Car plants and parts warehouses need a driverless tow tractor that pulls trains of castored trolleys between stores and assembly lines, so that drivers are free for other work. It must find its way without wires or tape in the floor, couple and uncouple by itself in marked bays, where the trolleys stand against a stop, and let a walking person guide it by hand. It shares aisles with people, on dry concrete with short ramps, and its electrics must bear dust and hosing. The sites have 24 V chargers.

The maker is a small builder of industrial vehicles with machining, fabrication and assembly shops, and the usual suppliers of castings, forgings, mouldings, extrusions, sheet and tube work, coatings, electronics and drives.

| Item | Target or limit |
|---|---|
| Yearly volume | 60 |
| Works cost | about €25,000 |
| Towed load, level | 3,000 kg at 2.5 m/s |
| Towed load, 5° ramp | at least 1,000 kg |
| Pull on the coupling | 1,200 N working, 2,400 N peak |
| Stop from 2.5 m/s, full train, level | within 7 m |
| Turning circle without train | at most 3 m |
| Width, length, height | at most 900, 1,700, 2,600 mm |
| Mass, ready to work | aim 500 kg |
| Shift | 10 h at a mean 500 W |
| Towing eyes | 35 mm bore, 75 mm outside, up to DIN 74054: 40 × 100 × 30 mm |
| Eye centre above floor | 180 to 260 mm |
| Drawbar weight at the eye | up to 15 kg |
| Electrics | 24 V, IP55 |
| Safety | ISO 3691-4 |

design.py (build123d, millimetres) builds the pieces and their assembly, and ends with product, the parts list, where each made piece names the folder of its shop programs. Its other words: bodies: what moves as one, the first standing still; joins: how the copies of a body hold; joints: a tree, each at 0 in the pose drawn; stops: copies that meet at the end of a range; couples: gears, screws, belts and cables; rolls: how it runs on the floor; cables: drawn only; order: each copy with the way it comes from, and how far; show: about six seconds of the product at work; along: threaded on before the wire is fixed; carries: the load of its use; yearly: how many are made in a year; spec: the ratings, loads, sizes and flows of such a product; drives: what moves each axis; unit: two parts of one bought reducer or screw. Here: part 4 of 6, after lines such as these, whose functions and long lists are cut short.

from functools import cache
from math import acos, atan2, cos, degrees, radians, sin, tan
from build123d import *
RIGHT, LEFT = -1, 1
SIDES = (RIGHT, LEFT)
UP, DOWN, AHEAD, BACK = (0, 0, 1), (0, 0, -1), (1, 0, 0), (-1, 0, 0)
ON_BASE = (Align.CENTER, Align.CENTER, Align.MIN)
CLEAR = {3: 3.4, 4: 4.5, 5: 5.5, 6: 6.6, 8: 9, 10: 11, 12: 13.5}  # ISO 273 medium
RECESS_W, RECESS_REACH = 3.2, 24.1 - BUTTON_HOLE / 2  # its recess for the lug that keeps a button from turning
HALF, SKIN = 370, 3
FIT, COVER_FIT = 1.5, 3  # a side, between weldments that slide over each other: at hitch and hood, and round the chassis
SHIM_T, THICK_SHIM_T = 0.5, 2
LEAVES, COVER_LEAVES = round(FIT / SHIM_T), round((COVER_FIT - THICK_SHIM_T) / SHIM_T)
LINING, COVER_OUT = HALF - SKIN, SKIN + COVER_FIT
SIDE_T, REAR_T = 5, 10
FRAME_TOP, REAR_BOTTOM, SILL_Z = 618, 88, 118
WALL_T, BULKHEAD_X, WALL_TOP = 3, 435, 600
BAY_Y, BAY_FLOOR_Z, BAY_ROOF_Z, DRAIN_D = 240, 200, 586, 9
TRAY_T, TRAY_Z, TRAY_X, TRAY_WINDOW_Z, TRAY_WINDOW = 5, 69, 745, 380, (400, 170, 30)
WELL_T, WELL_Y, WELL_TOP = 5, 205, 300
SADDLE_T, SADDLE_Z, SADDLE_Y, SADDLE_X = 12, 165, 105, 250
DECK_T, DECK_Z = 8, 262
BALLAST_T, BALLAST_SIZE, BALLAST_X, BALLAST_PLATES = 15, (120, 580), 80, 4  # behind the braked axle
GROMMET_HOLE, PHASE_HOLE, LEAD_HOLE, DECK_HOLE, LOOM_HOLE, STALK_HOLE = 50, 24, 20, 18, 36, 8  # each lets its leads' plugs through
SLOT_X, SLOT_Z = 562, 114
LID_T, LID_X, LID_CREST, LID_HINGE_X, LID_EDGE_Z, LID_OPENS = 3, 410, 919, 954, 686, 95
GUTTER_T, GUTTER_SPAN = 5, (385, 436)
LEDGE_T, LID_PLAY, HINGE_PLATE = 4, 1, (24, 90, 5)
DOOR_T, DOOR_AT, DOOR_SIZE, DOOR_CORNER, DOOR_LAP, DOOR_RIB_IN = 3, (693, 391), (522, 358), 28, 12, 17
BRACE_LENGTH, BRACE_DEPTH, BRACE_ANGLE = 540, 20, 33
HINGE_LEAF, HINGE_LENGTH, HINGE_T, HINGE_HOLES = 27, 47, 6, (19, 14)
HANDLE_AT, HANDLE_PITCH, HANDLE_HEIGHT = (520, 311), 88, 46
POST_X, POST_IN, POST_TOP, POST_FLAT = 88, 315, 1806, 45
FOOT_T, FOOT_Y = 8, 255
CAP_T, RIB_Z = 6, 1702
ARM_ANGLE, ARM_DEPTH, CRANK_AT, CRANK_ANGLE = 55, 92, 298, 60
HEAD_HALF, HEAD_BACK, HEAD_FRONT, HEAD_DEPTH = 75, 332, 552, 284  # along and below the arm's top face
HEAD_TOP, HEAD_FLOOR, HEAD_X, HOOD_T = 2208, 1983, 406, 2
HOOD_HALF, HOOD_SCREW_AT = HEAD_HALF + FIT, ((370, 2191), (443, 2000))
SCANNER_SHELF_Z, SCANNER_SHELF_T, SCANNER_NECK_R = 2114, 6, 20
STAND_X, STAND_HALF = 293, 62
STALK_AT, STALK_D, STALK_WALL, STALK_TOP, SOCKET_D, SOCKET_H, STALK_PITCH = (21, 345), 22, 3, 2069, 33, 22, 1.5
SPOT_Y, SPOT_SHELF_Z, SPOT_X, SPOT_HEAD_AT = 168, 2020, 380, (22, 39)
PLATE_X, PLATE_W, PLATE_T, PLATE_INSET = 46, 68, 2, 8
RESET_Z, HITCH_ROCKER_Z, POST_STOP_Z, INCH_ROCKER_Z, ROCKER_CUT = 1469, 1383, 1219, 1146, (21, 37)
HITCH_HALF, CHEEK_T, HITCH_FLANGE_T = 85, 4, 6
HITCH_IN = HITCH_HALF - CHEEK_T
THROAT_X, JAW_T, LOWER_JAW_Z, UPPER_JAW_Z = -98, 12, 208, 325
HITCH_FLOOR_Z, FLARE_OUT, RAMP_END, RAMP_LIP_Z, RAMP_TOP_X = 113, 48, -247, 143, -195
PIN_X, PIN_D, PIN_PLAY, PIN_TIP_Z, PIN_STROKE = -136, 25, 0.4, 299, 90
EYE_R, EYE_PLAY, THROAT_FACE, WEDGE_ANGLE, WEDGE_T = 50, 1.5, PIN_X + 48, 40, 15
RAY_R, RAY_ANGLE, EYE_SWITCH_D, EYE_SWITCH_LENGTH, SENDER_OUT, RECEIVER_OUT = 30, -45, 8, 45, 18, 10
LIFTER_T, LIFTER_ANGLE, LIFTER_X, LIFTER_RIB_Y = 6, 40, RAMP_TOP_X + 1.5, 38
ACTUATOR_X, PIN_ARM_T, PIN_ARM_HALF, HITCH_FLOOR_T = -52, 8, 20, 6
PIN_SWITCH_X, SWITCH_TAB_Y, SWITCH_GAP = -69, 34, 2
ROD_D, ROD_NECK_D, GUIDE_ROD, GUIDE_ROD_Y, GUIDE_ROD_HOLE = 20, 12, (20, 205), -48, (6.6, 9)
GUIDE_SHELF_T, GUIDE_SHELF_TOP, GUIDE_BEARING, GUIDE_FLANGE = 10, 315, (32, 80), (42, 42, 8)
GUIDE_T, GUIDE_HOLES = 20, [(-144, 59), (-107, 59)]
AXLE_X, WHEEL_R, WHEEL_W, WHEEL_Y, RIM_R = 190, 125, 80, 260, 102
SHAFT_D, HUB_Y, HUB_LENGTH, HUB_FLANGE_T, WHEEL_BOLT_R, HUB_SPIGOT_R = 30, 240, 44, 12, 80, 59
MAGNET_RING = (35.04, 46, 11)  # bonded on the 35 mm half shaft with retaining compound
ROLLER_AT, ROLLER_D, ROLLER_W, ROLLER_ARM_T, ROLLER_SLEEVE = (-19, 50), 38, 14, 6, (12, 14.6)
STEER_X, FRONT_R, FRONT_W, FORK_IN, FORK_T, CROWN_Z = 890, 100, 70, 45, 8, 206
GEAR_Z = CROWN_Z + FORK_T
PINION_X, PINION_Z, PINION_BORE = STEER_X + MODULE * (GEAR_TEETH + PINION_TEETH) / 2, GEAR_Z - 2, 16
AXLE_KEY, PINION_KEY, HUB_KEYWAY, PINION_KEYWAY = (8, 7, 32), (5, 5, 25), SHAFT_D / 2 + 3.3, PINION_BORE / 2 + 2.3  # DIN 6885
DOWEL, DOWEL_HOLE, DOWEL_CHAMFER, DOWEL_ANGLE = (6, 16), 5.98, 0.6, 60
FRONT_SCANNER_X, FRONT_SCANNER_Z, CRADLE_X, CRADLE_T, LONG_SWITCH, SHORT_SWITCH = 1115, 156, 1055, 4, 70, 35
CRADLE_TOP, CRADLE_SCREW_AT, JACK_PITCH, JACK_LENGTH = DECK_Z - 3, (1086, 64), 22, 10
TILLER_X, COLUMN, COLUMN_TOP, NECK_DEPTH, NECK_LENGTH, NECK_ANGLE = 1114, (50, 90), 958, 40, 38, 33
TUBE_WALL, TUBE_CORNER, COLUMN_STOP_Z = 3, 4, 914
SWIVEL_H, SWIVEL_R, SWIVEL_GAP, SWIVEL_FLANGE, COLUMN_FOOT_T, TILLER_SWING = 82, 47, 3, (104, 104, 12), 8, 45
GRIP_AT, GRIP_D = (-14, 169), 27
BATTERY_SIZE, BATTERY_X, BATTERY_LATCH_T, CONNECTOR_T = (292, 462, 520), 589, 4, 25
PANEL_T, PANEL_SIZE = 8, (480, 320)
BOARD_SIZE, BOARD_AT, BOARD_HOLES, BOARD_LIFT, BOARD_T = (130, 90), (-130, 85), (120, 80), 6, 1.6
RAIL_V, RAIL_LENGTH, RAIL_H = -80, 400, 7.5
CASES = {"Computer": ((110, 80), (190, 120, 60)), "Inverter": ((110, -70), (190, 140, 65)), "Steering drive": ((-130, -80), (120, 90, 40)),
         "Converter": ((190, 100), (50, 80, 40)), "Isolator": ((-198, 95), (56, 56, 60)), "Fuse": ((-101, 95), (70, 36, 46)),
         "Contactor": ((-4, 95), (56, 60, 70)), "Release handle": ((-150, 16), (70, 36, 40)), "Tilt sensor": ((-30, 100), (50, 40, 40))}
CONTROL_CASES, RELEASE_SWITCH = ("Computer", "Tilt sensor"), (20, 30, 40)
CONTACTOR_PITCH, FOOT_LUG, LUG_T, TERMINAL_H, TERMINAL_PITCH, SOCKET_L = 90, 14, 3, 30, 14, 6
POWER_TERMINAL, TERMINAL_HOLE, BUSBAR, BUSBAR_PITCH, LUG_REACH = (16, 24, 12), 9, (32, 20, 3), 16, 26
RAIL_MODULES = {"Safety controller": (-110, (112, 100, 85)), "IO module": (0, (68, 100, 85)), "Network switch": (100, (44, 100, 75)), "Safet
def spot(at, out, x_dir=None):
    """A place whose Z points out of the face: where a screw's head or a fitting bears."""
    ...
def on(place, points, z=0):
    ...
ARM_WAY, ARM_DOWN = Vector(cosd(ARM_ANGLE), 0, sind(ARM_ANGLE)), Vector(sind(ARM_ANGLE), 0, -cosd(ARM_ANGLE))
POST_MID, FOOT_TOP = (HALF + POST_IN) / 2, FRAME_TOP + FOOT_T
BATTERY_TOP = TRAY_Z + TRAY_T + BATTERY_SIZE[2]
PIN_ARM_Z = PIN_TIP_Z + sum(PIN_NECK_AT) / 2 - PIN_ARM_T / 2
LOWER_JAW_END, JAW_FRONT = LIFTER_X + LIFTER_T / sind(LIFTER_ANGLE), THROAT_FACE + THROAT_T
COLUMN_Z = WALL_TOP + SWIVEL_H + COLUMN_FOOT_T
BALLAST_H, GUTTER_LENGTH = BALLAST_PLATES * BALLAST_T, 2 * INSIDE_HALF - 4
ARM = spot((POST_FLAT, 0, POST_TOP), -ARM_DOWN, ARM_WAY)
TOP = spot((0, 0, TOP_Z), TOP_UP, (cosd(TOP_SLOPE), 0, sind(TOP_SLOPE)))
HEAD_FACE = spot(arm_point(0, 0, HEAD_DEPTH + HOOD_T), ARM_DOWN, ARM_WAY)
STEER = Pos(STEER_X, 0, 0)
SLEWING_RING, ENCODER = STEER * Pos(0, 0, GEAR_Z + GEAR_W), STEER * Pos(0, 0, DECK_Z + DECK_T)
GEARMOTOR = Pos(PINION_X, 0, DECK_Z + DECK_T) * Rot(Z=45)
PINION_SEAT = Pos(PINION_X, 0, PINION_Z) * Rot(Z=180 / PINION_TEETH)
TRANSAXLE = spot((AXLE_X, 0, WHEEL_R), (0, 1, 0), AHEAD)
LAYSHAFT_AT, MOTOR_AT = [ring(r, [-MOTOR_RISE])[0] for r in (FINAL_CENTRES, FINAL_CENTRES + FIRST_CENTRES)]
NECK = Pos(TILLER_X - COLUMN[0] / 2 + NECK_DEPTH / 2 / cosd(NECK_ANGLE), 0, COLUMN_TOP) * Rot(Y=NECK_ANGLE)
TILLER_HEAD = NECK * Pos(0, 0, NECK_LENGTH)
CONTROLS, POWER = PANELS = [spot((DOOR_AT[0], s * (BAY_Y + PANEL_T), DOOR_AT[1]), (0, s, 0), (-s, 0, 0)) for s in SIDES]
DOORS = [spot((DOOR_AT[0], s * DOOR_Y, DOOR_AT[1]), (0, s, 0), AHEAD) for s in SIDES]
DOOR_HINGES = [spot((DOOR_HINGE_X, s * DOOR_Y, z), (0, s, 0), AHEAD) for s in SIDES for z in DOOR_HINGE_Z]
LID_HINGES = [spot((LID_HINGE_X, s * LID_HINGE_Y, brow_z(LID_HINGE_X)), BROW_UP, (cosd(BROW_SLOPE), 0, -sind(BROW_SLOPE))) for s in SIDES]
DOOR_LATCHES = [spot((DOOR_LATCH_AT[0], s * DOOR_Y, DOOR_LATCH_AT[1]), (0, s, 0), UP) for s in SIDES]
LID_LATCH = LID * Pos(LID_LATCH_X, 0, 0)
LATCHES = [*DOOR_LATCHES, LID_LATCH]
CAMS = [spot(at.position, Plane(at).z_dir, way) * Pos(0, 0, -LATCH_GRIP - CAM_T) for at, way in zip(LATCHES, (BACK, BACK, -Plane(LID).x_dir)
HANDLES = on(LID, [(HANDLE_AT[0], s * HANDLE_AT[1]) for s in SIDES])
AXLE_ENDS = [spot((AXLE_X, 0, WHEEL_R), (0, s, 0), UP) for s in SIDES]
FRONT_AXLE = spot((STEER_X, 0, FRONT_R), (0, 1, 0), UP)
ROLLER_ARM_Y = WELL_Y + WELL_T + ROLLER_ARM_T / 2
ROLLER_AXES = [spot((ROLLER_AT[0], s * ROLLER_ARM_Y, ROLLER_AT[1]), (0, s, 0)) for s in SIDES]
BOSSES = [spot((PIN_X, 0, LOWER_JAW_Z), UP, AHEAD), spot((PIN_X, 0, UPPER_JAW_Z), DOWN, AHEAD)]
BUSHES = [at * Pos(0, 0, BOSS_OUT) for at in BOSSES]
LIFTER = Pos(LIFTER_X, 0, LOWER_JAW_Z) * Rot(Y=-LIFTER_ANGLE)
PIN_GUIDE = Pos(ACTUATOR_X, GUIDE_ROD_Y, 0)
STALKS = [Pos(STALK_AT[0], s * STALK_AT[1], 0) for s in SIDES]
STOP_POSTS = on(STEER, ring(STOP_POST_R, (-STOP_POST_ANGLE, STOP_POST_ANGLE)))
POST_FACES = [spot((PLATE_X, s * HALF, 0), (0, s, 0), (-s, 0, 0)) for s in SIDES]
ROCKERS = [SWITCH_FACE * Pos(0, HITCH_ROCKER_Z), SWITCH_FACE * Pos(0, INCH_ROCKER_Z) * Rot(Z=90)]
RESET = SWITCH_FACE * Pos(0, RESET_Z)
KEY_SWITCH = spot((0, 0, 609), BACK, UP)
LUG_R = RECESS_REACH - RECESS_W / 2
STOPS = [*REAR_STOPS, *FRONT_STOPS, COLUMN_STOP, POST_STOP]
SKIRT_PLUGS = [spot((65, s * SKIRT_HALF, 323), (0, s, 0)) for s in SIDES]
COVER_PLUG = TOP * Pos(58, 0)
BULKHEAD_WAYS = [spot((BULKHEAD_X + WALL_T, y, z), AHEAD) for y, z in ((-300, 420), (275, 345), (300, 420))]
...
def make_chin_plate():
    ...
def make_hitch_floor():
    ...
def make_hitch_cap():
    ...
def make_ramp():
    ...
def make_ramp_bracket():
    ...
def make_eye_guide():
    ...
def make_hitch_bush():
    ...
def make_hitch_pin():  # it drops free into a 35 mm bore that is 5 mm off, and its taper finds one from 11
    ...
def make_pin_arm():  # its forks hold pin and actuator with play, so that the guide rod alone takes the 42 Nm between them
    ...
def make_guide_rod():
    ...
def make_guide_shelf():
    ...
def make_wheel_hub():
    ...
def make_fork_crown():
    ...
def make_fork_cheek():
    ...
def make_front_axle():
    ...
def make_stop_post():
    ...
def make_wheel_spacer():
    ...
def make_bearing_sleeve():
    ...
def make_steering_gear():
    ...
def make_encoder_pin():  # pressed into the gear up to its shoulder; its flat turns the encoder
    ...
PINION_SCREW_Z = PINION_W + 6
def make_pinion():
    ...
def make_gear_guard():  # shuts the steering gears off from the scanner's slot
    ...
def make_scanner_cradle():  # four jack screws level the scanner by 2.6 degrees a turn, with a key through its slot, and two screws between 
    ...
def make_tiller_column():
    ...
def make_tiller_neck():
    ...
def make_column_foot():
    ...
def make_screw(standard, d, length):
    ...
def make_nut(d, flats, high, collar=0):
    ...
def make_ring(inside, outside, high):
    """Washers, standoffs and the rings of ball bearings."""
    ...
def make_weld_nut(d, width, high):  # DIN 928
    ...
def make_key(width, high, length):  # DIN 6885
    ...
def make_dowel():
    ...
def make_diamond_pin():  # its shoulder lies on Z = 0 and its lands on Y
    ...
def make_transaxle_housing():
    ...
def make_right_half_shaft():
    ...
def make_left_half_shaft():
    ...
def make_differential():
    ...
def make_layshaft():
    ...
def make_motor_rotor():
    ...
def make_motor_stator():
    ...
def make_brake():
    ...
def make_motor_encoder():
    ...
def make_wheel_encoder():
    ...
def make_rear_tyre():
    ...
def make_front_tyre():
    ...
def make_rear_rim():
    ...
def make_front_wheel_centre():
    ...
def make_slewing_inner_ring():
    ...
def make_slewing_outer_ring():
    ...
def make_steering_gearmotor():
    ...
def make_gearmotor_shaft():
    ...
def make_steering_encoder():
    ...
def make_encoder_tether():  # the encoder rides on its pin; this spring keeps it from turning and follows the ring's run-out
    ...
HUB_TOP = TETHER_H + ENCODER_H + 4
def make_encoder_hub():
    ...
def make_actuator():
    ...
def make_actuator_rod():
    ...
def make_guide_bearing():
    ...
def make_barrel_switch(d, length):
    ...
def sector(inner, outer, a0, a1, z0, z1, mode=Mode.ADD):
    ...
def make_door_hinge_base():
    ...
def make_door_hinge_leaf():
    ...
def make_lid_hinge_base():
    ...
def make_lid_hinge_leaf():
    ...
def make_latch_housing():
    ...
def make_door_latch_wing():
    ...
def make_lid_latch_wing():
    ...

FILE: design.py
def make_bow_handle():
    half, high = HANDLE_PITCH / 2, HANDLE_HEIGHT - 6
    with BuildPart() as part:
        with BuildLine(Plane.XZ) as path:
            FilletPolyline((-half, 0), (3 - half, high), (half - 3, high), (half, 0), radius=13)
        with BuildSketch(Plane(path.line @ 0, z_dir=path.line % 0)):
            Circle(6.5)
        sweep()
        for s in SIDES:
            disc(15, 0, 14, at=(s * half, 0))
        split(bisect_by=Plane.XY)
        holes(on(Pos(), [(s * half, 0) for s in SIDES]), 6, 15)
    return part.part


def make_skirt_plug():
    with BuildPart() as part:
        turned([(11.5, -8), (13, -SKIN - 0.6), (13, -SKIN), (12.5, -SKIN), (12.5, 0), (17.5, 0), (15, 1.5), (8, 2.8)], [(11, -8), (11, 0.5), (0, 0.5), (0, 2.8)])
    return part.part


def make_grommet(hole, wall, t=WALL_T):
    r = hole / 2
    with BuildPart() as part:
        turned([(r + 1, -t - 2), (r + 1.5, -t), (r, -t), (r, 0), (r + 3, 0), (r + 2, 2)], [(r - wall, -t - 2), (r - wall, 2)])
    return part.part


def make_drain_valve():  # a duckbill: it lets water out, and none in
    r = DRAIN_D / 2 + 0.3
    with BuildPart() as part:
        turned([(r - 0.8, -WALL_T), (r, 1 - WALL_T), (r, 0), (r + 3, 0), (r + 3, 2), (r, 2), (2, 12)], [(3, -WALL_T), (3, 2), (0, 10), (0, 12)])
    return part.part


# ---------------------------------------------------------------- bought: controls, lamps and sensors

BUTTON_DEPTH, ROCKER_DEPTH, LEGEND_T = 31, 26, 1


def button_lug():
    disc(RECESS_W - 0.2, -2.8, 0, at=(LUG_R, 0))


def make_stop_button():
    with BuildPart() as part:
        turned([(11, -BUTTON_DEPTH), (11, 0), (14.5, 0), (14.5, 7), (16.5, 8), (16.5, 20), (19, 22), (19, 30, 3), (12, 31)])
        button_lug()
    return part.part


def make_legend_ring():
    with BuildPart() as part:
        disc(60, 0, LEGEND_T)
        button_holes([Pos()])
    return part.part


def make_reset_button():
    with BuildPart() as part:
        turned([(11, -BUTTON_DEPTH), (11, 0), (14.5, 0), (14.5, 12, 1.5), (12, 12), (12, 11)])
    return part.part


def make_key_switch():
    with BuildPart() as part:
        turned([(11, -BUTTON_DEPTH), (11, 0), (14.5, 0), (14.5, 8, 2), (8, 8), (8, 11)])
        button_lug()
        with BuildSketch(upright(1.5)):  # the key, and the spare that hangs from it
            outline((-5, 11), (5, 11), (13, 17, 4), (13, 32, 5), (-13, 32, 5), (-20, 31), (-42, 26, 1), (-42, 20, 1), (-13, 17))
        extrude(amount=3)
    return part.part


def make_rocker_switch():
    width, length = ROCKER_CUT
    with BuildPart() as part:
        block(25, 48, 0, 3, radius=4)
        block(width - 0.2, length - 0.2, -ROCKER_DEPTH, 0)
        with BuildSketch(Plane.YZ):
            outline((-18, 3), (18, 3), (17, 9, 2), (0, 6, 30), (-17, 9, 2))
        extrude(amount=8.5, both=True)
        with BuildSketch(Plane.YZ):  # latches
            for s in SIDES:
                outline((s * (length / 2 - 1), -PLATE_T), (s * (length / 2 + 0.5), -PLATE_T), (s * (length / 2 - 1), -16))
        extrude(amount=5, both=True)
    return part.part


LAMP_BASE_H = 42


def make_indicator_base():
    with BuildPart() as part:
        turned([(31, 0), (32.5, LAMP_BASE_H - 6), (34, LAMP_BASE_H - 6), (34, LAMP_BASE_H)])
        holes(on(Pos(), LAMP_HOLES), 4, 10)
    return part.part


def make_indicator_lens():
    with BuildPart() as part:
        turned([(34, 0), (34, 4), (32.6, 4), (30, 30, 150), (23, 62, 5), (10, 62)], [(31, 0), (28, 30, 148), (21.4, 60, 3), (0, 60), (0, 62)])
        with BuildSketch(*[Plane.XZ.rotated((0, 0, a)) for a in range(0, 360, 15)]) as flutes:  # inside the lens
            outline((31, 7), (20, 7), (20, 56), (23, 56), (28.7, 30, 148))
        extrude(flutes.sketch, 1.2, both=True, mode=Mode.SUBTRACT)
    return part.part


def make_beacon_base():
    with BuildPart() as part:
        turned([(50, 0), (50, 11), (46, 17)])
        block(22, 22, 17, 70, radius=3)  # LED module
        holes(on(Pos(), BEACON_HOLES), 5, 15)
    return part.part


def make_beacon_lens():
    with BuildPart() as part:
        turned([(43, 17), (42, 106, 8), (20, 106)], [(41, 17), (40, 104, 6), (0, 104), (0, 106)])
        with PolarLocations(45, 40), Locations(Pos(0, 0, 62) * Rot(Y=-0.6)):  # flutes
            Cylinder(3.2, 92, mode=Mode.SUBTRACT)
    return part.part


def make_spot_lamp():
    head = SPOT_HEAD
    with BuildPart() as part:
        with Locations(head):
            Cylinder(24, 46)
        stub((head * Pos(0, 0, 16)).position, ARM_DOWN, 54, 12)
        stub((head * Pos(0, 0, 25)).position, ARM_DOWN, 44, 4, Mode.SUBTRACT)
        with Locations(*[head * Pos(0, 0, z) for z in (7, 12)]):  # ribs behind the bezel
            Cylinder(26, 2.5)
        with Locations(head * Pos(0, 0, -20)), GridLocations(8, 1, 5, 1):  # cooling fins
            Box(3, 60, 14, mode=Mode.SUBTRACT)
        disc(16, 0, 34)
        socket(SPOT_PORT)
        holes([Pos()], 6, 12)
    return part.part


def make_top_scanner():
    with BuildPart() as part:
        block(108, 108, 0, 6, radius=6)
        turned([(50, 6), (50, 66), (SCANNER_NECK_R, 76), (SCANNER_NECK_R, HEAD_TOP + 1 - SCANNER_SHELF_Z)])
        socket(TOP_SCANNER_PORT)
        socket(TOP_SCANNER_SUPPLY)
        holes(on(Pos(), TOP_SCANNER_HOLES), CLEAR[5])
    return part.part


def make_scanner_window():
    with BuildPart() as part:
        turned([(32, 1), (29, 50)])
    return part.part


def make_scanner_cap():
    with BuildPart() as part:
        turned([(38, 0), (38, 5, 2), (20, 7)])
    return part.part


def make_front_scanner():
    reach = FRONT_SCANNER_X - CRADLE_X - CRADLE_T
    with BuildPart() as part:
        disc(108, 0, 72)
        block(reach, 88, 4, 68, at=(-reach / 2, 0), radius=4)
        socket(FRONT_SCANNER_PORT, 10)
        holes([FRONT_SCANNER.inverse() * at for at in FRONT_SCANNER_SCREWS], 5, 15)
    return part.part


def make_front_scanner_hood():
    with BuildPart() as part:
        turned([(44, -60), (48, -56), (48, -46), (37, 0)])
    return part.part


def make_camera():
    with BuildPart() as part:
        block(50, 110, -34, 0, radius=8)
        socket(CAMERA_PORT)
        socket(CAMERA_SUPPLY)
        holes(on(Pos(), CAMERA_HOLES), 4, 10)
    return part.part


def make_blue_spot():
    with BuildPart() as part:
        disc(48, -26, 0)
        socket(BLUE_SPOT_PORT)
        block(14, 76, -9, 0, radius=6)
        holes(on(Pos(), BLUE_SPOT_HOLES), 4, 10)
    return part.part


def make_horn():
    with BuildPart() as part:
        turned([(14, 0), (14, 14), (40, 16), (40, 28), (30, 34)])
        socket(HORN_PORT, 10)
        holes([Pos()], 6, 12)
    return part.part


def make_swivel_housing():
    with BuildPart() as part:
        block(*SWIVEL_FLANGE[:2], 0, SWIVEL_FLANGE[2], radius=10)
        holes([Pos()], 60)
        turned([(36, 0), (36, 58)], [(20.05, 0), (20.05, 20), (24.05, 20), (24.05, 30), (20.05, 30), (20.05, 58)])
        sector(19, 30, -TILLER_SWING - 12, TILLER_SWING + 12, 50, 58, Mode.SUBTRACT)
        holes(on(Pos(), SWIVEL_HOLES), CLEAR[6])
        socket(SWIVEL_PORT)
    return part.part


def make_swivel_rotor():
    with BuildPart() as part:
        turned([(20, 1), (20, 20.05), (24, 20.05), (24, 29.95), (20, 29.95), (20, 58.2), (SWIVEL_R, 58.2), (SWIVEL_R, SWIVEL_H)], [(14, 1), (14, SWIVEL_H)])
        sector(19, 29.5, -12, 12, 50.5, 58.2)
        holes(on(Pos(0, 0, SWIVEL_H), COLUMN_HOLES), 6, 12)
    return part.part


# Sections of the tiller head along its axis: z, width, rear and front face, corner radius
HEAD_ROWS = [(0, 96, -44, 25, 16), (18, 98, -56, 30, 26), (65, 88, -46, 48, 24), (120, 80, -43, 56, 20), (175, 74, -40, 30, 14), (228, 70, -37, 4, 10)]
NOSE_HALF, THROTTLE_W = 35, 22


def nose_profile(grow=0):
    outline((-30, 153, 8), (44 + grow, 126, 6), (56 + grow, 150), (44 + grow, 208 + grow / 2, 60), (4, 244 + 1.5 * grow, 45), (-30, 229 + 1.5 * grow))


@cache
def make_tiller_nose():
    with BuildPart() as part:
        with BuildSketch(Plane.XZ):
            nose_profile()
        extrude(amount=NOSE_HALF + 5, both=True)
    return part.part


def make_belly_button():
    with BuildPart() as part:
        with BuildSketch(Plane.XZ):
            nose_profile(7)
            outline((-30, 229), (20, 210), (70, 205), (70, 270), (-30, 270), mode=Mode.INTERSECT)
            nose_profile_cut = make_tiller_nose().faces().sort_by(Axis.Y)[0]
            add(Plane.XZ.to_local_coords(nose_profile_cut).moved(Pos(0, 0, -NOSE_HALF - 5)), mode=Mode.SUBTRACT)
        extrude(amount=NOSE_HALF, both=True)
    return part.part


def make_throttle():
    with BuildPart() as part:
        with BuildSketch(Plane.XZ):
            Circle(24)
            outline((-18, 12), (-30, 38, 5), (-10, 52, 7), (4, 20))
            outline((18, -12), (39, -8, 4), (46, 40, 4), (12, 18))
            Circle(GRIP_D / 2 + 0.3, mode=Mode.SUBTRACT)
        extrude(amount=THROTTLE_W / 2, both=True)
        fillet([edge for edge in part.edges() if abs(abs(edge.center().Y) - THROTTLE_W / 2) < 0.01 and (edge @ 0.5).length > GRIP_D / 2 + 8], 3)
    return part.part


THROTTLES = [Pos(GRIP_AT[0], s * (NOSE_HALF + 5 + THROTTLE_W / 2), GRIP_AT[1]) for s in SIDES]


# Sections of the web that blends a grip into the body: y, centre, and half axes
WEB_ROWS = [(30, (4, 38), (33, 31)), (60, (10, 38), (25, 23)), (90, (14, 40), (18, 16)), (118, (18, 46), (10, 8))]


def make_tiller_head():
    b, a = GRIP_AT
    with BuildPart() as part:
        for z, width, rear, front, radius in HEAD_ROWS:
            with BuildSketch(Plane.XY.offset(z)):
                with Locations(((rear + front) / 2, 0)):
                    RectangleRounded(front - rear, width, radius)
        loft()
        for s in SIDES:  # loop grips
            with BuildLine() as path:
                Line((b, s * 30, a), (b, s * 66, a))
                Spline((b, s * 66, a), (4, s * 120, a - 2), (29, s * 170, 140), (28, s * 162, 78), (17, s * 108, 42), (2, s * 25, 24), tangents=((0, s, 0), (-0.15, -s, -0.15)), tangent_scalars=(1, 1))
            with BuildSketch(Plane(path.line @ 0, z_dir=path.line % 0)) as grip:
                Circle(GRIP_D / 2)
            sweep(grip.sketch, path.line)
            sections = []
            for y, centre, axes in WEB_ROWS:
                with BuildSketch(upright(s * y)) as web, Locations(centre):
                    Ellipse(*axes)
                sections.append(web.sketch)
            loft(sections)
        block(NECK_DEPTH - 2 * TUBE_WALL - 0.4, COLUMN[1] - 2 * TUBE_WALL - 0.4, -20, 0, radius=3)  # spigot
        for port in TILLER_PORTS:
            socket(port)
        for s in SIDES:  # room for the thumb throttles
            stub((b, s * (NOSE_HALF + 5), a), (0, s, 0), 116, THROTTLE_W + 1, Mode.SUBTRACT)
        stub((b, -65, a), (0, 1, 0), GRIP_D, 130)
        add(make_tiller_nose(), mode=Mode.SUBTRACT)
        block(12, 2 * HEAD_ROWS[3][1], 125, 126, at=(HEAD_ROWS[3][2] - 4.5, 0), mode=Mode.SUBTRACT)  # seam of the cover
        window(spot((HEAD_ROWS[1][2] - 3, 0, HEAD_ROWS[1][0]), BACK), 16, 24, 3, 6)  # pocket at the foot of the cover
        holes([TILLER_HEAD.inverse() * at for at in NECK_SCREWS], 6, 18)
    return part.part


# ---------------------------------------------------------------- bought: electrics

BATTERY_POLES, POLE_D, POLE_H = [(70, s * 56) for s in SIDES], 22, 14  # minus, plus


def make_battery():
    length, width, high = BATTERY_SIZE
    with BuildPart() as part:
        block(length, width, 0, high, radius=6)
        block(length - 16, 250, high - 12, high, radius=4, mode=Mode.SUBTRACT)
        with Locations((0, 0, high - 12)), GridLocations(70, 170, 4, 2):  # cell caps
            Cylinder(14, 10, align=ON_BASE)
        for at, above in zip(BATTERY_POLES, (POLE_H, 0)):  # the fuse stands on the plus pole
            disc(POLE_D, high - 12, high + above, at)
        with BuildSketch(Plane.XZ.offset(-width / 2)), Locations((0, high)):  # lifting eyes, for a spreader whose two chains pass 150 mm beside the mast's head
            Trapezoid(90, 44, 60, align=(Align.CENTER, Align.MIN))
            with Locations((0, 20)):
                Circle(12, mode=Mode.SUBTRACT)
        eye = extrude(amount=5)
        mirror(eye, Plane.XZ)
    return part.part


def make_pole_fuse():
    with BuildPart() as part:
        disc(POLE_D, 0, POLE_H)
    return part.part


def make_pole_cover():  # a rubber boot, stretched over its pole
    r = POLE_D / 2 - 0.6
    with BuildPart() as part:
        turned([(r + 3, -12), (r + 3, POLE_H + 3, 2), (7, POLE_H + 3), (7, POLE_H + 12)], [(r, -12), (r, POLE_H), (5.1, POLE_H), (5.1, POLE_H + 12)])
    return part.part


def make_battery_socket():
    with BuildPart() as part:
        block(56, 80, 0, CONNECTOR_T, radius=3)
        block(46, 18, 4, 22, at=(0, 31), mode=Mode.SUBTRACT)
        holes(on(Pos(), SOCKET_HOLES), CLEAR[5], 30)
    return part.part


def make_battery_plug():
    with BuildPart() as part:
        block(56, 55, 0.5, CONNECTOR_T, at=(0, 67.5), radius=3)
        block(46.04, 18, 3.98, 22.02, at=(0, 31))
    return part.part


CHARGE_PILOT = spot((0, -40, 12), (0, -1, 0))


def make_charge_socket():
    with BuildPart() as part:
        add(make_battery_socket())
        socket(CHARGE_PILOT, 8)
    return part.part


def make_case(name, fins=0):
    width, height, depth = size = CASES[name][1]
    with BuildPart() as part:
        block(width, height + 2 * FOOT_LUG, 0, LUG_T, radius=4)
        block(width, height, LUG_T, depth, radius=4)
        if fins:
            with Locations((0, 0, depth)), GridLocations(width / (fins + 1), 1, fins, 1):
                Box(width / (fins + 1) - 4, height + 2, 16, mode=Mode.SUBTRACT)
        for port in sum(case_sockets(name), []):
            socket(port, 14)
        holes(on(Pos(), lug_holes(size)), CLEAR[5], 2 * LUG_T)
    return part.part


def make_isolator():
    with BuildPart() as part:
        add(make_case("Isolator"))
        disc(36, CASES["Isolator"][1][2], 70)
        block(10, 50, 70, 86, radius=4)
    return part.part


def make_release_handle():
    with BuildPart() as part:
        add(make_case("Release handle"))
        disc(16, CASES["Release handle"][1][2], 52, at=(18, 0))
        block(70, 14, 52, 62, at=(-8, 0), radius=6)
    return part.part


def make_release_switch():  # the handle's cam forces both contacts open before the brake lifts
    length, width, depth = RELEASE_SWITCH
    with BuildPart() as part:
        block(length, width, 0, depth, at=(-length / 2, 0), radius=2)
        socket(RELEASE_SWITCH_PORT)
    return part.part


@cache
def make_power_terminal():
    length, width, depth = POWER_TERMINAL
    with BuildPart() as part:
        block(length, width, -depth, 0, at=(length / 2, 0))
        holes([Pos(TERMINAL_HOLE, 0)], 6)
    return part.part


def make_cable_lug():
    with BuildPart() as part:
        block(14, 22, 0, BUSBAR[2], at=(0, -4), radius=3)
        stub((0, -13, 5), (0, -1, 0), 10, LUG_REACH - 13)
        holes([Pos()], 6.4)
    return part.part


def make_din_rail():  # EN 60715, 35 x 7.5
    with BuildPart() as part:
        with BuildSketch(Plane.YZ):
            right = [(13.5, 0), (13.5, RAIL_H - 1), (17.5, RAIL_H - 1), (17.5, RAIL_H), (12.5, RAIL_H), (12.5, 1)]
            outline(*right, *[(-y, z) for y, z in reversed(right)])
        extrude(amount=RAIL_LENGTH / 2, both=True)
        holes(on(Pos(0, -RAIL_V), RAIL_HOLES), CLEAR[5])
    return part.part


def make_rail_module(name):
    width, height, depth = RAIL_MODULES[name][1]
    with BuildPart() as part:
        block(width, height, RAIL_H - 3, depth - 20)
        block(width, height / 2, depth - 20, depth)
        block(width, 35, RAIL_H - 1, RAIL_H, mode=Mode.SUBTRACT)
        block(width, 33, 0, RAIL_H, mode=Mode.SUBTRACT)
        for port in rail_terminals(name, 1) + rail_terminals(name, -1):
            socket(port, 10)
    return part.part

# ---------------------------------------------------------------- assembly

# Every screw that has no lock nut goes in with medium threadlocker, as do the lamp stalks
SCREWS = {
    "Skirt screw": ("ISO7380", 8, 16, SKIRT_SCREWS), "Tail screw": ("ISO7380", 8, 12, TAIL_SCREWS), "Pan screw": ("ISO7380", 6, 12, PAN_SCREWS),
    "Cover screw": ("ISO7380", 8, 20, COVER_SCREWS), "Cowl screw": ("ISO7380", 8, 20, COWL_SCREWS), "Mast bolt": ("ISO4762", 10, 20, MAST_BOLTS),
    "Axle bolt": ("ISO4762", 12, 35, AXLE_BOLTS), "Ballast bolt": ("ISO4762", 12, 75, BALLAST_BOLTS), "Wheel bolt": ("ISO4017", 10, 20, WHEEL_BOLTS),
    "Wheel encoder screw": ("ISO4762", 4, 20, WHEEL_ENCODER_SCREWS), "Roller arm screw": ("ISO7380", 8, 20, ROLLER_ARM_SCREWS),
    "Roller bolt": ("ISO4017", 8, 50, [at * Pos(0, 0, ROLLER_ARM_T / 2 + ROLLER_SLEEVE[1] + 1.6) for at in ROLLER_AXES]),
    "Fork bolt": ("ISO4762", 8, 45, FORK_BOLTS), "Ring bolt": ("ISO4762", 8, 25, RING_BOLTS), "Front axle screw": ("ISO4762", 12, 25, FRONT_AXLE_SCREWS),
    "Gearmotor screw": ("ISO4762", 6, 16, GEARMOTOR_SCREWS), "Encoder screw": ("ISO4762", 4, 8, ENCODER_SCREWS), "Post screw": ("ISO4762", 8, 20, POST_SCREWS),
    "Set screw": ("ISO4026", 5, 8, [PINION_SEAT * spot((0, PINION_BORE / 2 + 8, PINION_SCREW_Z), (0, 1, 0))]), "Hub screw": ("ISO4762", 5, 16, [ENCODER * Pos(0, 0, HUB_TOP)]),
    "Cradle screw": ("ISO4762", 6, 16, CRADLE_SCREWS), "Jack screw": ("ISO4026", 6, JACK_LENGTH, JACK_SCREWS),
    "Horn screw": ("ISO4762", 6, 16, [HORN_SCREW]), "Front scanner screw": ("ISO4762", 5, 12, FRONT_SCANNER_SCREWS),
    "Hitch bolt": ("ISO4762", 10, 16, HITCH_BOLTS), "Cheek screw": ("ISO7380", 8, 20, CHEEK_SCREWS), "Jaw cover screw": ("ISO7380", 6, 12, CAP_SCREWS + RAMP_SCREWS + FLARE_SCREWS),
    "Guide screw": ("ISO7380", 6, 30, GUIDE_SCREWS), "Wedge screw": ("ISO7380", 6, 60, WEDGE_SCREWS), "Guide bearing screw": ("ISO4762", 5, 16, GUIDE_BEARING_SCREWS),
    "Actuator screw": ("ISO4762", 6, 16, ACTUATOR_SCREWS),
    "Guard screw": ("ISO4762", 6, 10, GUARD_SCREWS), "Rod screw": ("ISO4762", 10, 25, [PIN_GUIDE * Pos(0, 0, PIN_ARM_Z + PIN_ARM_T)]),
    "Plate screw": ("ISO7380", 6, 10, PLATE_SCREWS), "Hood screw": ("ISO7380", 6, 12, HOOD_SCREWS), "Stand screw": ("ISO7380", 6, 12, STAND_SCREWS),
    "Top scanner screw": ("ISO4762", 5, 12, TOP_SCANNER_SCREWS), "Beacon screw": ("ISO4762", 5, 16, BEACON_SCREWS), "Lamp screw": ("ISO4762", 4, 12, LAMP_SCREWS),
    "Head cover screw": ("ISO7380", 5, 10, HEAD_COVER_SCREWS), "Column side screw": ("ISO7380", 6, 10, [COLUMN_SIDE_SCREW]),
    "Bracket screw": ("ISO7380", 6, 12, BRACKET_SCREWS), "Spot screw": ("ISO4762", 6, 12, SPOT_SCREWS), "Face screw": ("ISO7380", 4, 10, FACE_SCREWS),
    "Swivel screw": ("ISO4762", 6, 20, SWIVEL_SCREWS), "Column screw": ("ISO4762", 6, 16, COLUMN_SCREWS), "Neck screw": ("ISO7380", 6, 16, NECK_SCREWS),
    "Door leaf screw": ("ISO10642", 5, 16, DOOR_LEAF_SCREWS), "Frame leaf screw": ("ISO10642", 5, 20, FRAME_LEAF_SCREWS),
    "Lid leaf screw": ("ISO10642", 5, 16, LID_LEAF_SCREWS), "Cowl leaf screw": ("ISO10642", 5, 16, COWL_LEAF_SCREWS),
    "Handle screw": ("ISO7380", 6, 16, HANDLE_SCREWS), "Cam screw": ("ISO7380", 5, 12, [at * Rot(X=180) for at in CAMS]),
    "Case screw": ("ISO4762", 5, 10, CASE_SCREWS), "Rail screw": ("ISO7380", 5, 8, on(CONTROLS, RAIL_HOLES, 1)),
    "Board screw": ("ISO4762", 3, 6, [CONTROLS * at * Pos(0, 0, BOARD_LIFT + BOARD_T) for at in STANDOFFS]),
    "Socket screw": ("ISO4762", 5, 30, SOCKET_SCREWS), "Terminal screw": ("ISO4762", 6, 12, TERMINAL_SCREWS),
}


def beside(s, places):
    return [at for at in places if at.position.Y * s > 0]


def behind(places, grip):
    return [at * Pos(0, 0, -grip) * Rot(X=180) for at in places]


# Where the sheet is thinner than its screw, a nut is welded behind it: its size, and its places on each piece
NAMED_SIDES = [(1, "Right", RIGHT), (2, "Left", LEFT)]
WELD_NUTS = {
    "Ballast nut": ((12, 19, 9.5), {f"{hand} well wall-1": behind(beside(s, BALLAST_BOLTS), BALLAST_H + WELL_T) for k, hand, s in NAMED_SIDES}),
    "Large weld nut": ((8, 14, 6.5), {
        **{f"{hand} side plate-1": behind(beside(s, SKIRT_SCREWS), SKIN + SIDE_T) + behind(beside(s, SHIMMED_SCREWS), COVER_OUT + SIDE_T) for k, hand, s in NAMED_SIDES},
        **{f"{hand} well wall-1": behind(beside(s, ROLLER_ARM_SCREWS), ROLLER_ARM_T + WELL_T) for k, hand, s in NAMED_SIDES},
        **{f"Lid ledge-{k}": behind(beside(s, COVER_SCREWS[1::2]), SKIN + LEDGE_T) for k, hand, s in NAMED_SIDES},
        "Hitch flange-1": behind(CHEEK_SCREWS, CHEEK_T + FIT + HITCH_FLANGE_T)}),
    "Weld nut": ((6, 10, 5), {
        **{f"{hand} post-1": behind(beside(s, PLATE_SCREWS), PLATE_T + SKIN) for k, hand, s in NAMED_SIDES},
        **{f"Head side-{k}": behind(beside(s, HOOD_SCREWS), HOOD_T + FIT + SKIN) for k, hand, s in NAMED_SIDES},
        **{f"Bow bottom-{k}": behind(beside(s, BRACKET_SCREWS), 2 * SKIN) for k, hand, s in NAMED_SIDES},
        "Bow top-1": behind(STAND_SCREWS, 2 * SKIN), "Front pan-1": behind(PAN_SCREWS, 2 * SKIN), "Chin plate-1": behind(CAP_SCREWS, 2 * SKIN),
        "Ramp bracket-1": behind(RAMP_SCREWS, 2 * SKIN) + behind(FLARE_SCREWS, CHEEK_T + SKIN), "Tiller column-1": behind([COLUMN_SIDE_SCREW], TUBE_WALL)}),
    "Small weld nut": ((5, 9, 4.2), {
        **{f"{hand} door-1": behind(beside(s, DOOR_LEAF_SCREWS), HINGE_T + DOOR_T) for k, hand, s in NAMED_SIDES},
        "Bow top-1": behind(HEAD_COVER_SCREWS, HOOD_T + SKIN)}),
}
STUDS = [*[at * Pos(0, 0, -PANEL_T - WALL_T) for at in PANEL_NUTS], *[at * Pos(0, 0, -BATTERY_LATCH_T - TRAY_T) for at in BATTERY_LATCH_NUTS]]
COVER_SHIMS = [spot(at.position, Plane(at).z_dir, UP) * Pos(0, 0, -COVER_OUT) for at in SHIMMED_SCREWS]
ROLLER_SEATS = [axis * Rot(X=turn) * Pos(0, 0, ROLLER_ARM_T / 2) for axis in ROLLER_AXES for turn in (0, 180)]
BEARING_SEATS = [FRONT_AXLE * Rot(X=turn) * Pos(0, 0, BEARING_Y) for turn in (0, 180)]
BUTTONS = [*[at * Pos(0, 0, LEGEND_T) for at in STOPS], RESET, KEY_SWITCH]
BUTTON_NUTS = [at * Rot(X=180) * Pos(0, 0, t) for at, t in zip([*STOPS, RESET, KEY_SWITCH], (SKIN, SKIN, SKIN, SKIN, TUBE_WALL, PLATE_T, PLATE_T, SKIN))]
SWITCH_NUTS = [*[at * Pos(0, 0, GEAR_Z + SWITCH_GAP - DECK_Z - DECK_T) * Rot(X=180) for at in LIMIT_SWITCHES],
               *behind(PIN_SWITCHES, CHEEK_T + SWITCH_TAB_Y - PIN_ARM_HALF - SWITCH_GAP)]
EYE_SWITCH_NUTS = behind([EYE_SENDER], SENDER_OUT + JAW_T) + behind([EYE_RECEIVER], RECEIVER_OUT + JAW_T)
DOOR_BRACES = [at * Pos(0, 0, -DOOR_T - BRACE_DEPTH / 2) * Rot(Z=s * BRACE_ANGLE) * Rot(X=90 + 90 * s) for at in DOORS for s in SIDES]
ACTUATOR = Pos(ACTUATOR_X, 0, HITCH_FLOOR_Z + HITCH_FLOOR_T)
POLE_SEATS = on(Pos(BATTERY_X, 0, BATTERY_TOP), BATTERY_POLES)
BOARD = CONTROLS * Pos(*BOARD_AT, BOARD_LIFT)


def placed(part, places):
    return [at * part for at in places]


def screws(name):
    return placed(make_screw(*SCREWS[name][:3]), SCREWS[name][3])


def weld_nuts(name):
    size, hosts = WELD_NUTS[name]
    return placed(make_weld_nut(*size), sum(hosts.values(), []))


def both(x, y, z):
    """A flat piece on either side, the right one turned over about X."""
    return [Pos(x, -y, z) * Rot(X=180), Pos(x, y, z)]


def pair(x, y, z):
    return [Pos(x, s * y, z) for s in SIDES]


def pack(y):
    """The leaves of a pack of shims on either side, from y outward."""
    return [at for k in range(LEAVES) for at in pair(0, y + (k + 0.5) * SHIM_T, 0)]


if __name__ == "__main__":
    assembly = Compound(children=[
        Location() * make_rear_plate(),  # Rear plate-1
        Location() * make_right_side_plate(),  # Right side plate-1
        Location() * make_left_side_plate(),  # Left side plate-1
        Location() * make_mast_beam(),  # Mast beam-1
        Location() * make_right_well_wall(),  # Right well wall-1
        Location() * make_left_well_wall(),  # Left well wall-1
        *placed(make_axle_saddle(), both(AXLE_X, AXLE_PAD_Y, SADDLE_Z + SADDLE_T / 2)),  # Axle saddle
        Location() * make_splash_floor(),  # Splash floor-1
        Location() * make_bulkhead(),  # Bulkhead-1
        *placed(make_bay_wall(), pair(0, BAY_Y - WALL_T / 2, 0)),  # Bay wall
        *placed(make_bay_plate(), both(0, 0, BAY_FLOOR_Z - WALL_T / 2) + both(0, 0, BAY_ROOF_Z - WALL_T / 2)),  # Bay plate
        Location() * make_battery_tray(),  # Battery tray-1
        Location() * make_steering_deck(),  # Steering deck-1
        Location() * make_tiller_shelf(),  # Tiller shelf-1
        Location() * make_guard_lip(),  # Guard lip-1
        *placed(make_ballast_plate(), [Pos(BALLAST_X, 0, WELL_TOP + k * BALLAST_T) for k in range(BALLAST_PLATES)]),  # Ballast plate
        *placed(make_grommet(GROMMET_HOLE, 4), BULKHEAD_WAYS + BAY_WAYS),  # Grommet
        *placed(make_grommet(PHASE_HOLE, 2.9), PHASE_WAYS),  # Phase grommet
        *placed(make_grommet(LEAD_HOLE, 7.5), LEAD_WAYS + SPOT_WAYS),  # Lead grommet
        *placed(make_grommet(DECK_HOLE, 6, DECK_T), on(Pos(), DECK_WAYS, DECK_Z + DECK_T)),  # Deck grommet
        HITCH_WAY * make_grommet(LOOM_HOLE, 4, HITCH_FLANGE_T),  # Hitch grommet-1
        *placed(make_grommet(STALK_HOLE, 1.5, CAP_T), [at * Pos(0, 0, POST_TOP) for at in STALKS]),  # Stalk grommet
        *placed(make_drain_valve(), REAR_DRAINS + TRAY_DRAINS + NOSE_DRAINS),  # Drain valve

        TRANSAXLE * make_transaxle_housing(),  # Transaxle housing-1
        AXLE_ENDS[0] * make_right_half_shaft(),  # Right half shaft-1
        AXLE_ENDS[1] * make_left_half_shaft(),  # Left half shaft-1
        TRANSAXLE * make_differential(),  # Differential-1
        TRANSAXLE * Pos(*LAYSHAFT_AT) * make_layshaft(),  # Layshaft-1
        MOTOR * make_motor_rotor(),  # Motor rotor-1
        MOTOR * make_motor_stator(),  # Motor stator-1
        MOTOR * make_brake(),  # Brake-1
        MOTOR * make_motor_encoder(),  # Motor encoder-1
        *placed(make_wheel_encoder(), WHEEL_ENCODERS),  # Wheel encoder
        *placed(make_ring(*MAGNET_RING), [at * Pos(0, 0, 1) for at in WHEEL_ENCODERS]),  # Magnet ring
        *placed(make_key(*AXLE_KEY), [at * Pos(SHAFT_D / 2 - 4, 0, HUB_Y + 6) for at in AXLE_ENDS]),  # Axle key
        *placed(make_wheel_hub(), [at * Pos(0, 0, HUB_Y) for at in AXLE_ENDS]),  # Wheel hub
        *placed(make_ring(21, 37, 3), [at * Pos(0, 0, HUB_Y + HUB_LENGTH) for at in AXLE_ENDS]),  # Hub washer
        *placed(make_nut(20, 30, 18, 6), [at * Pos(0, 0, HUB_Y + HUB_LENGTH + 3) for at in AXLE_ENDS]),  # Hub nut
        *placed(make_rear_rim(), [at * Pos(0, 0, WHEEL_Y) for at in AXLE_ENDS]),  # Rear rim
        *placed(make_rear_tyre(), [at * Pos(0, 0, WHEEL_Y) for at in AXLE_ENDS]),  # Rear tyre
        *placed(make_roller_flange(), [Pos(SKIN / 2, 0, 0) * Rot(Z=turn) for turn in (180, 0)]),  # Roller flange
        *placed(make_roller_arm(), pair(0, ROLLER_ARM_Y, 0)),  # Roller arm
        *placed(make_roller_sleeve(), ROLLER_SEATS),  # Roller sleeve
        *placed(make_roller(), [at * Pos(0, 0, (ROLLER_SLEEVE[1] - ROLLER_W) / 2) for at in ROLLER_SEATS]),  # Roller
        *placed(make_ring(8.4, 16, 1.6), [at * Pos(0, 0, ROLLER_SLEEVE[1]) for at in ROLLER_SEATS]),  # Roller washer
        *placed(make_nut(8, 13, 6.8, 2.4), [at * Pos(0, 0, ROLLER_SLEEVE[1] + 1.6) for at in ROLLER_SEATS[1::2]]),  # Roller nut

        STEER * Pos(0, 0, CROWN_Z) * make_fork_crown(),  # Fork crown-1
        *placed(make_fork_cheek(), pair(STEER_X, FORK_IN + FORK_T / 2, FRONT_R)),  # Fork cheek
        STEER * Pos(0, 0, GEAR_Z) * make_steering_gear(),  # Steering gear-1
        STEER * Pos(0, 0, ENCODER_PIN_Z) * make_encoder_pin(),  # Encoder pin-1
        DOWEL_SEAT * make_dowel(),  # Dowel-1
        DIAMOND_SEAT * Rot(Z=DOWEL_ANGLE) * make_diamond_pin(),  # Diamond pin-1
        SLEWING_RING * make_slewing_inner_ring(),  # Slewing inner ring-1
        SLEWING_RING * make_slewing_outer_ring(),  # Slewing outer ring-1
        FRONT_AXLE * Pos(0, 0, -FORK_IN) * make_front_axle(),  # Front axle-1
        FRONT_AXLE * Pos(0, 0, -BEARING_Y) * make_bearing_sleeve(),  # Bearing sleeve-1
        *placed(make_wheel_spacer(), [at * Pos(0, 0, BEARING_W) for at in BEARING_SEATS]),  # Wheel spacer
        *placed(make_ring(20, 28.6, BEARING_W), BEARING_SEATS),  # Bearing inner ring
        *placed(make_ring(28.7, 47, BEARING_W), BEARING_SEATS),  # Bearing outer ring
        FRONT_AXLE * make_front_wheel_centre(),  # Front wheel centre-1
        FRONT_AXLE * make_front_tyre(),  # Front tyre-1
        GEARMOTOR * make_steering_gearmotor(),  # Steering gearmotor-1
        PINION_SEAT * make_gearmotor_shaft(),  # Gearmotor shaft-1
        PINION_SEAT * Pos(PINION_BORE / 2 - 3, 0, 5) * make_key(*PINION_KEY),  # Pinion key-1
        PINION_SEAT * make_pinion(),  # Pinion-1
        ENCODER * make_steering_encoder(),  # Steering encoder-1
        ENCODER * make_encoder_hub(),  # Encoder hub-1
        ENCODER * make_encoder_tether(),  # Encoder tether-1
        *placed(make_stop_post(), [at * Pos(0, 0, SLOT_Z) for at in STOP_POSTS]),  # Stop post
        *placed(make_barrel_switch(12, LONG_SWITCH), LIMIT_SWITCHES),  # Long proximity switch
        *placed(make_barrel_switch(12, SHORT_SWITCH), PIN_SWITCHES),  # Short proximity switch
        *placed(make_nut(12, 18, 6), SWITCH_NUTS),  # Switch nut
        Location() * make_gear_guard(),  # Gear guard-1
        Location() * make_scanner_cradle(),  # Scanner cradle-1
        FRONT_SCANNER * make_front_scanner(),  # Front scanner-1
        FRONT_SCANNER * make_front_scanner_hood(),  # Front scanner hood-1
        HORN * make_horn(),  # Horn-1

        Location() * make_hitch_flange(),  # Hitch flange-1
        *placed(make_hitch_shim(), pack(HITCH_IN - FIT)),  # Hitch shim
        Location() * make_right_hitch_cheek(),  # Right hitch cheek-1
        Location() * make_left_hitch_cheek(),  # Left hitch cheek-1
        Pos(PIN_X, 0, UPPER_JAW_Z + JAW_T) * Rot(X=180) * make_upper_jaw(),  # Upper jaw-1
        Pos(PIN_X, 0, LOWER_JAW_Z - JAW_T) * make_lower_jaw(),  # Lower jaw-1
        Pos(THROAT_FACE, 0, LOWER_JAW_Z) * make_throat_plate(),  # Throat plate-1
        Location() * make_switch_tab(),  # Switch tab-1
        *placed(make_bush_boss(), BOSSES),  # Bush boss
        LIFTER * make_eye_lifter(),  # Eye lifter-1
        *placed(make_lifter_rib(), pair(LOWER_JAW_END, LIFTER_RIB_Y, LOWER_JAW_Z)),  # Lifter rib
        Location() * make_guide_shelf(),  # Guide shelf-1
        Location() * make_chin_plate(),  # Chin plate-1
        Location() * make_hitch_floor(),  # Hitch floor-1

        Location() * make_hitch_cap(),  # Hitch cap-1
        Location() * make_ramp(),  # Ramp-1
        Location() * make_ramp_bracket(),  # Ramp bracket-1
        *placed(make_eye_guide(), both(0, 0, LOWER_JAW_Z + GUIDE_T / 2)),  # Eye guide
        *placed(make_eye_wedge(), [at for k in (0.5, 1.5) for at in both(0, 0, LOWER_JAW_Z + GUIDE_T + k * WEDGE_T)]),  # Eye wedge
        *placed(make_hitch_bush(), BUSHES),  # Hitch bush
        EYE_SENDER * make_barrel_switch(EYE_SWITCH_D, EYE_SWITCH_LENGTH),  # Eye sender-1
        EYE_RECEIVER * make_barrel_switch(EYE_SWITCH_D, EYE_SWITCH_LENGTH),  # Eye receiver-1
        *placed(make_nut(EYE_SWITCH_D, 13, 4), EYE_SWITCH_NUTS),  # Eye switch nut
        Pos(PIN_X, 0, PIN_TIP_Z) * make_hitch_pin(),  # Hitch pin-1
        Pos(ACTUATOR_X, 0, PIN_ARM_Z) * make_pin_arm(),  # Pin arm-1
        PIN_GUIDE * Pos(0, 0, PIN_ARM_Z - GUIDE_ROD[1]) * make_guide_rod(),  # Guide rod-1
        PIN_GUIDE * Pos(0, 0, GUIDE_SHELF_TOP) * make_guide_bearing(),  # Guide bearing-1
        ACTUATOR * make_actuator(),  # Actuator-1
        ACTUATOR * make_actuator_rod(),  # Actuator rod-1

        Location() * make_right_post(),  # Right post-1
        Location() * make_left_post(),  # Left post-1
        Location() * make_right_post_liner(),  # Right post liner-1
        Location() * make_left_post_liner(),  # Left post liner-1
        *placed(make_post_front(), pair(0, POST_MID, 0)),  # Post front
        *placed(make_post_foot(), both(0, 0, FRAME_TOP + FOOT_T / 2)),  # Post foot
        *placed(make_post_cap(), both(0, 0, POST_TOP - CAP_T / 2)),  # Post cap
        *placed(make_post_rib(), both(POST_X / 2, POST_MID, RIB_Z)),  # Post rib
        ARM * make_bow_top(),  # Bow top-1
        *placed(make_bow_bottom(), [ARM * at for at in both(0, 0, SKIN / 2 - ARM_DEPTH)]),  # Bow bottom
        Location() * make_head_back(),  # Head back-1
        Location() * make_head_cover(),  # Head cover-1
        *placed(make_head_side(), pair(0, HEAD_HALF - SKIN / 2, 0)),  # Head side
        TOP_SCANNER * make_scanner_shelf(),  # Scanner shelf-1
        Location() * make_hood(),  # Hood-1
        *placed(make_hood_side(), pair(0, HOOD_HALF + HOOD_T / 2, 0)),  # Hood side
        *placed(make_hood_shim(), pack(HEAD_HALF)),  # Hood shim
        HEAD_FACE * make_hood_face(),  # Hood face-1
        Location() * make_canopy(),  # Canopy-1
        Location() * make_stand_web(),  # Stand web-1
        *placed(make_stand_cheek(), pair(0, STAND_HALF - SKIN / 2, 0)),  # Stand cheek
        TOP_SCANNER * make_top_scanner(),  # Top scanner-1
        Pos(HEAD_X, 0, HEAD_TOP) * make_scanner_window(),  # Scanner window-1
        Pos(HEAD_X, 0, HEAD_TOP + 50) * make_scanner_cap(),  # Scanner cap-1
        CAMERA * make_camera(),  # Camera-1
        BLUE_SPOT * make_blue_spot(),  # Blue spot-1
        BEACON * make_beacon_base(),  # Beacon base-1
        BEACON * make_beacon_lens(),  # Beacon lens-1
        Location() * make_right_spot_bracket(),  # Right spot bracket-1
        Location() * make_left_spot_bracket(),  # Left spot bracket-1
        *placed(make_spot_lamp(), pair(SPOT_X, SPOT_Y, SPOT_SHELF_Z)),  # Spot lamp
        *placed(make_stalk_socket(), [at * Pos(0, 0, POST_TOP) for at in STALKS]),  # Stalk socket
        *placed(make_stalk(), [at * Pos(0, 0, POST_TOP) for at in STALKS]),  # Stalk
        *placed(make_lamp_flange(), [at * Pos(0, 0, STALK_TOP) for at in STALKS]),  # Lamp flange
        *placed(make_indicator_base(), [at * Pos(0, 0, STALK_TOP + SKIN) for at in STALKS]),  # Indicator base
        *placed(make_indicator_lens(), [at * Pos(0, 0, STALK_TOP + SKIN + LAMP_BASE_H) for at in STALKS]),  # Indicator lens
        *placed(make_post_cover(), POST_FACES),  # Post cover
        POST_FACES[0] * make_hitch_switch_plate(),  # Hitch switch plate-1
        POST_FACES[0] * make_inching_switch_plate(),  # Inching switch plate-1
        *placed(make_rocker_switch(), ROCKERS),  # Rocker switch
        RESET * make_reset_button(),  # Reset button-1
        KEY_SWITCH * make_key_switch(),  # Key switch-1
        *placed(make_legend_ring(), STOPS),  # Legend ring
        *placed(make_stop_button(), BUTTONS[:len(STOPS)]),  # Stop button
        *placed(make_nut(22, 27, 5), BUTTON_NUTS),  # Button nut

        Pos(TILLER_X, 0, WALL_TOP) * make_swivel_housing(),  # Swivel housing-1
        Pos(TILLER_X, 0, WALL_TOP) * make_swivel_rotor(),  # Swivel rotor-1
        Pos(TILLER_X, 0, WALL_TOP + SWIVEL_H) * make_column_foot(),  # Column foot-1
        Pos(TILLER_X, 0, COLUMN_Z) * make_tiller_column(),  # Tiller column-1
        NECK * make_tiller_neck(),  # Tiller neck-1
        TILLER_HEAD * make_tiller_head(),  # Tiller head-1
        TILLER_HEAD * make_tiller_nose(),  # Tiller nose-1
        TILLER_HEAD * make_belly_button(),  # Belly button-1
        *placed(make_throttle(), [TILLER_HEAD * at for at in THROTTLES]),  # Throttle

        Location() * make_right_skirt(),  # Right skirt-1
        Location() * make_left_skirt(),  # Left skirt-1
        *placed(make_skirt_plug(), SKIRT_PLUGS),  # Skirt plug
        Location() * make_front_pan(),  # Front pan-1
        Location() * make_rear_cover(),  # Rear cover-1
        COVER_PLUG * make_skirt_plug(),  # Cover plug-1
        TOP * Pos(sum(GUTTER_SPAN) / 2, 0, -SKIN) * make_lid_gutter(),  # Lid gutter-1
        TOP * Pos(GUTTER_SPAN[1] - 10, 0, -SKIN) * make_lid_seal(),  # Lid seal-1
        Location() * make_right_cowl_side(),  # Right cowl side-1
        Location() * make_left_cowl_side(),  # Left cowl side-1
        Location() * make_cowl_deck(),  # Cowl deck-1
        *placed(make_lid_ledge(), pair(0, LINING - LEDGE_T / 2, 0)),  # Lid ledge
        *placed(make_thick_cover_shim(), COVER_SHIMS),  # Thick cover shim
        *placed(make_cover_shim(), [at * Pos(0, 0, THICK_SHIM_T + k * SHIM_T) for k in range(COVER_LEAVES) for at in COVER_SHIMS]),  # Cover shim
        Location() * make_lid(),  # Lid-1
        *placed(make_bow_handle(), HANDLES),  # Bow handle
        *placed(make_lid_hinge_base(), LID_HINGES),  # Lid hinge base
        *placed(make_lid_hinge_leaf(), LID_HINGES),  # Lid hinge leaf
        *placed(make_hinge_plate(), [at * Pos(leaf * HINGE_HOLES[0], 0, -t) for leaf, t in ((-1, LID_T), (1, SKIN)) for at in LID_HINGES]),  # Hinge plate
        DOORS[0] * make_right_door(),  # Right door-1
        DOORS[1] * make_left_door(),  # Left door-1
        *placed(make_long_door_rib(), [at * Pos(0, s * DOOR_RIB_Y) for at in DOORS for s in SIDES]),  # Long door rib
        *placed(make_short_door_rib(), [at * Pos(s * DOOR_RIB_X, 0) * Rot(Z=90) for at in DOORS for s in SIDES]),  # Short door rib
        *placed(make_door_brace(), DOOR_BRACES),  # Door brace
        *placed(make_door_seal(), [at * Pos(0, 0, -DOOR_T) for at in DOORS]),  # Door seal
        *placed(make_door_hinge_base(), DOOR_HINGES),  # Door hinge base
        *placed(make_door_hinge_leaf(), DOOR_HINGES),  # Door hinge leaf
        *placed(make_latch_housing(), LATCHES),  # Latch housing
        *placed(make_door_latch_wing(), DOOR_LATCHES),  # Door latch wing
        LID_LATCH * make_lid_latch_wing(),  # Lid latch wing-1
        *placed(make_nut(22, 27, 5), [at * Pos(0, 0, -t) * Rot(X=180) for at, t in zip(LATCHES, (DOOR_T, DOOR_T, LID_T))]),  # Latch nut
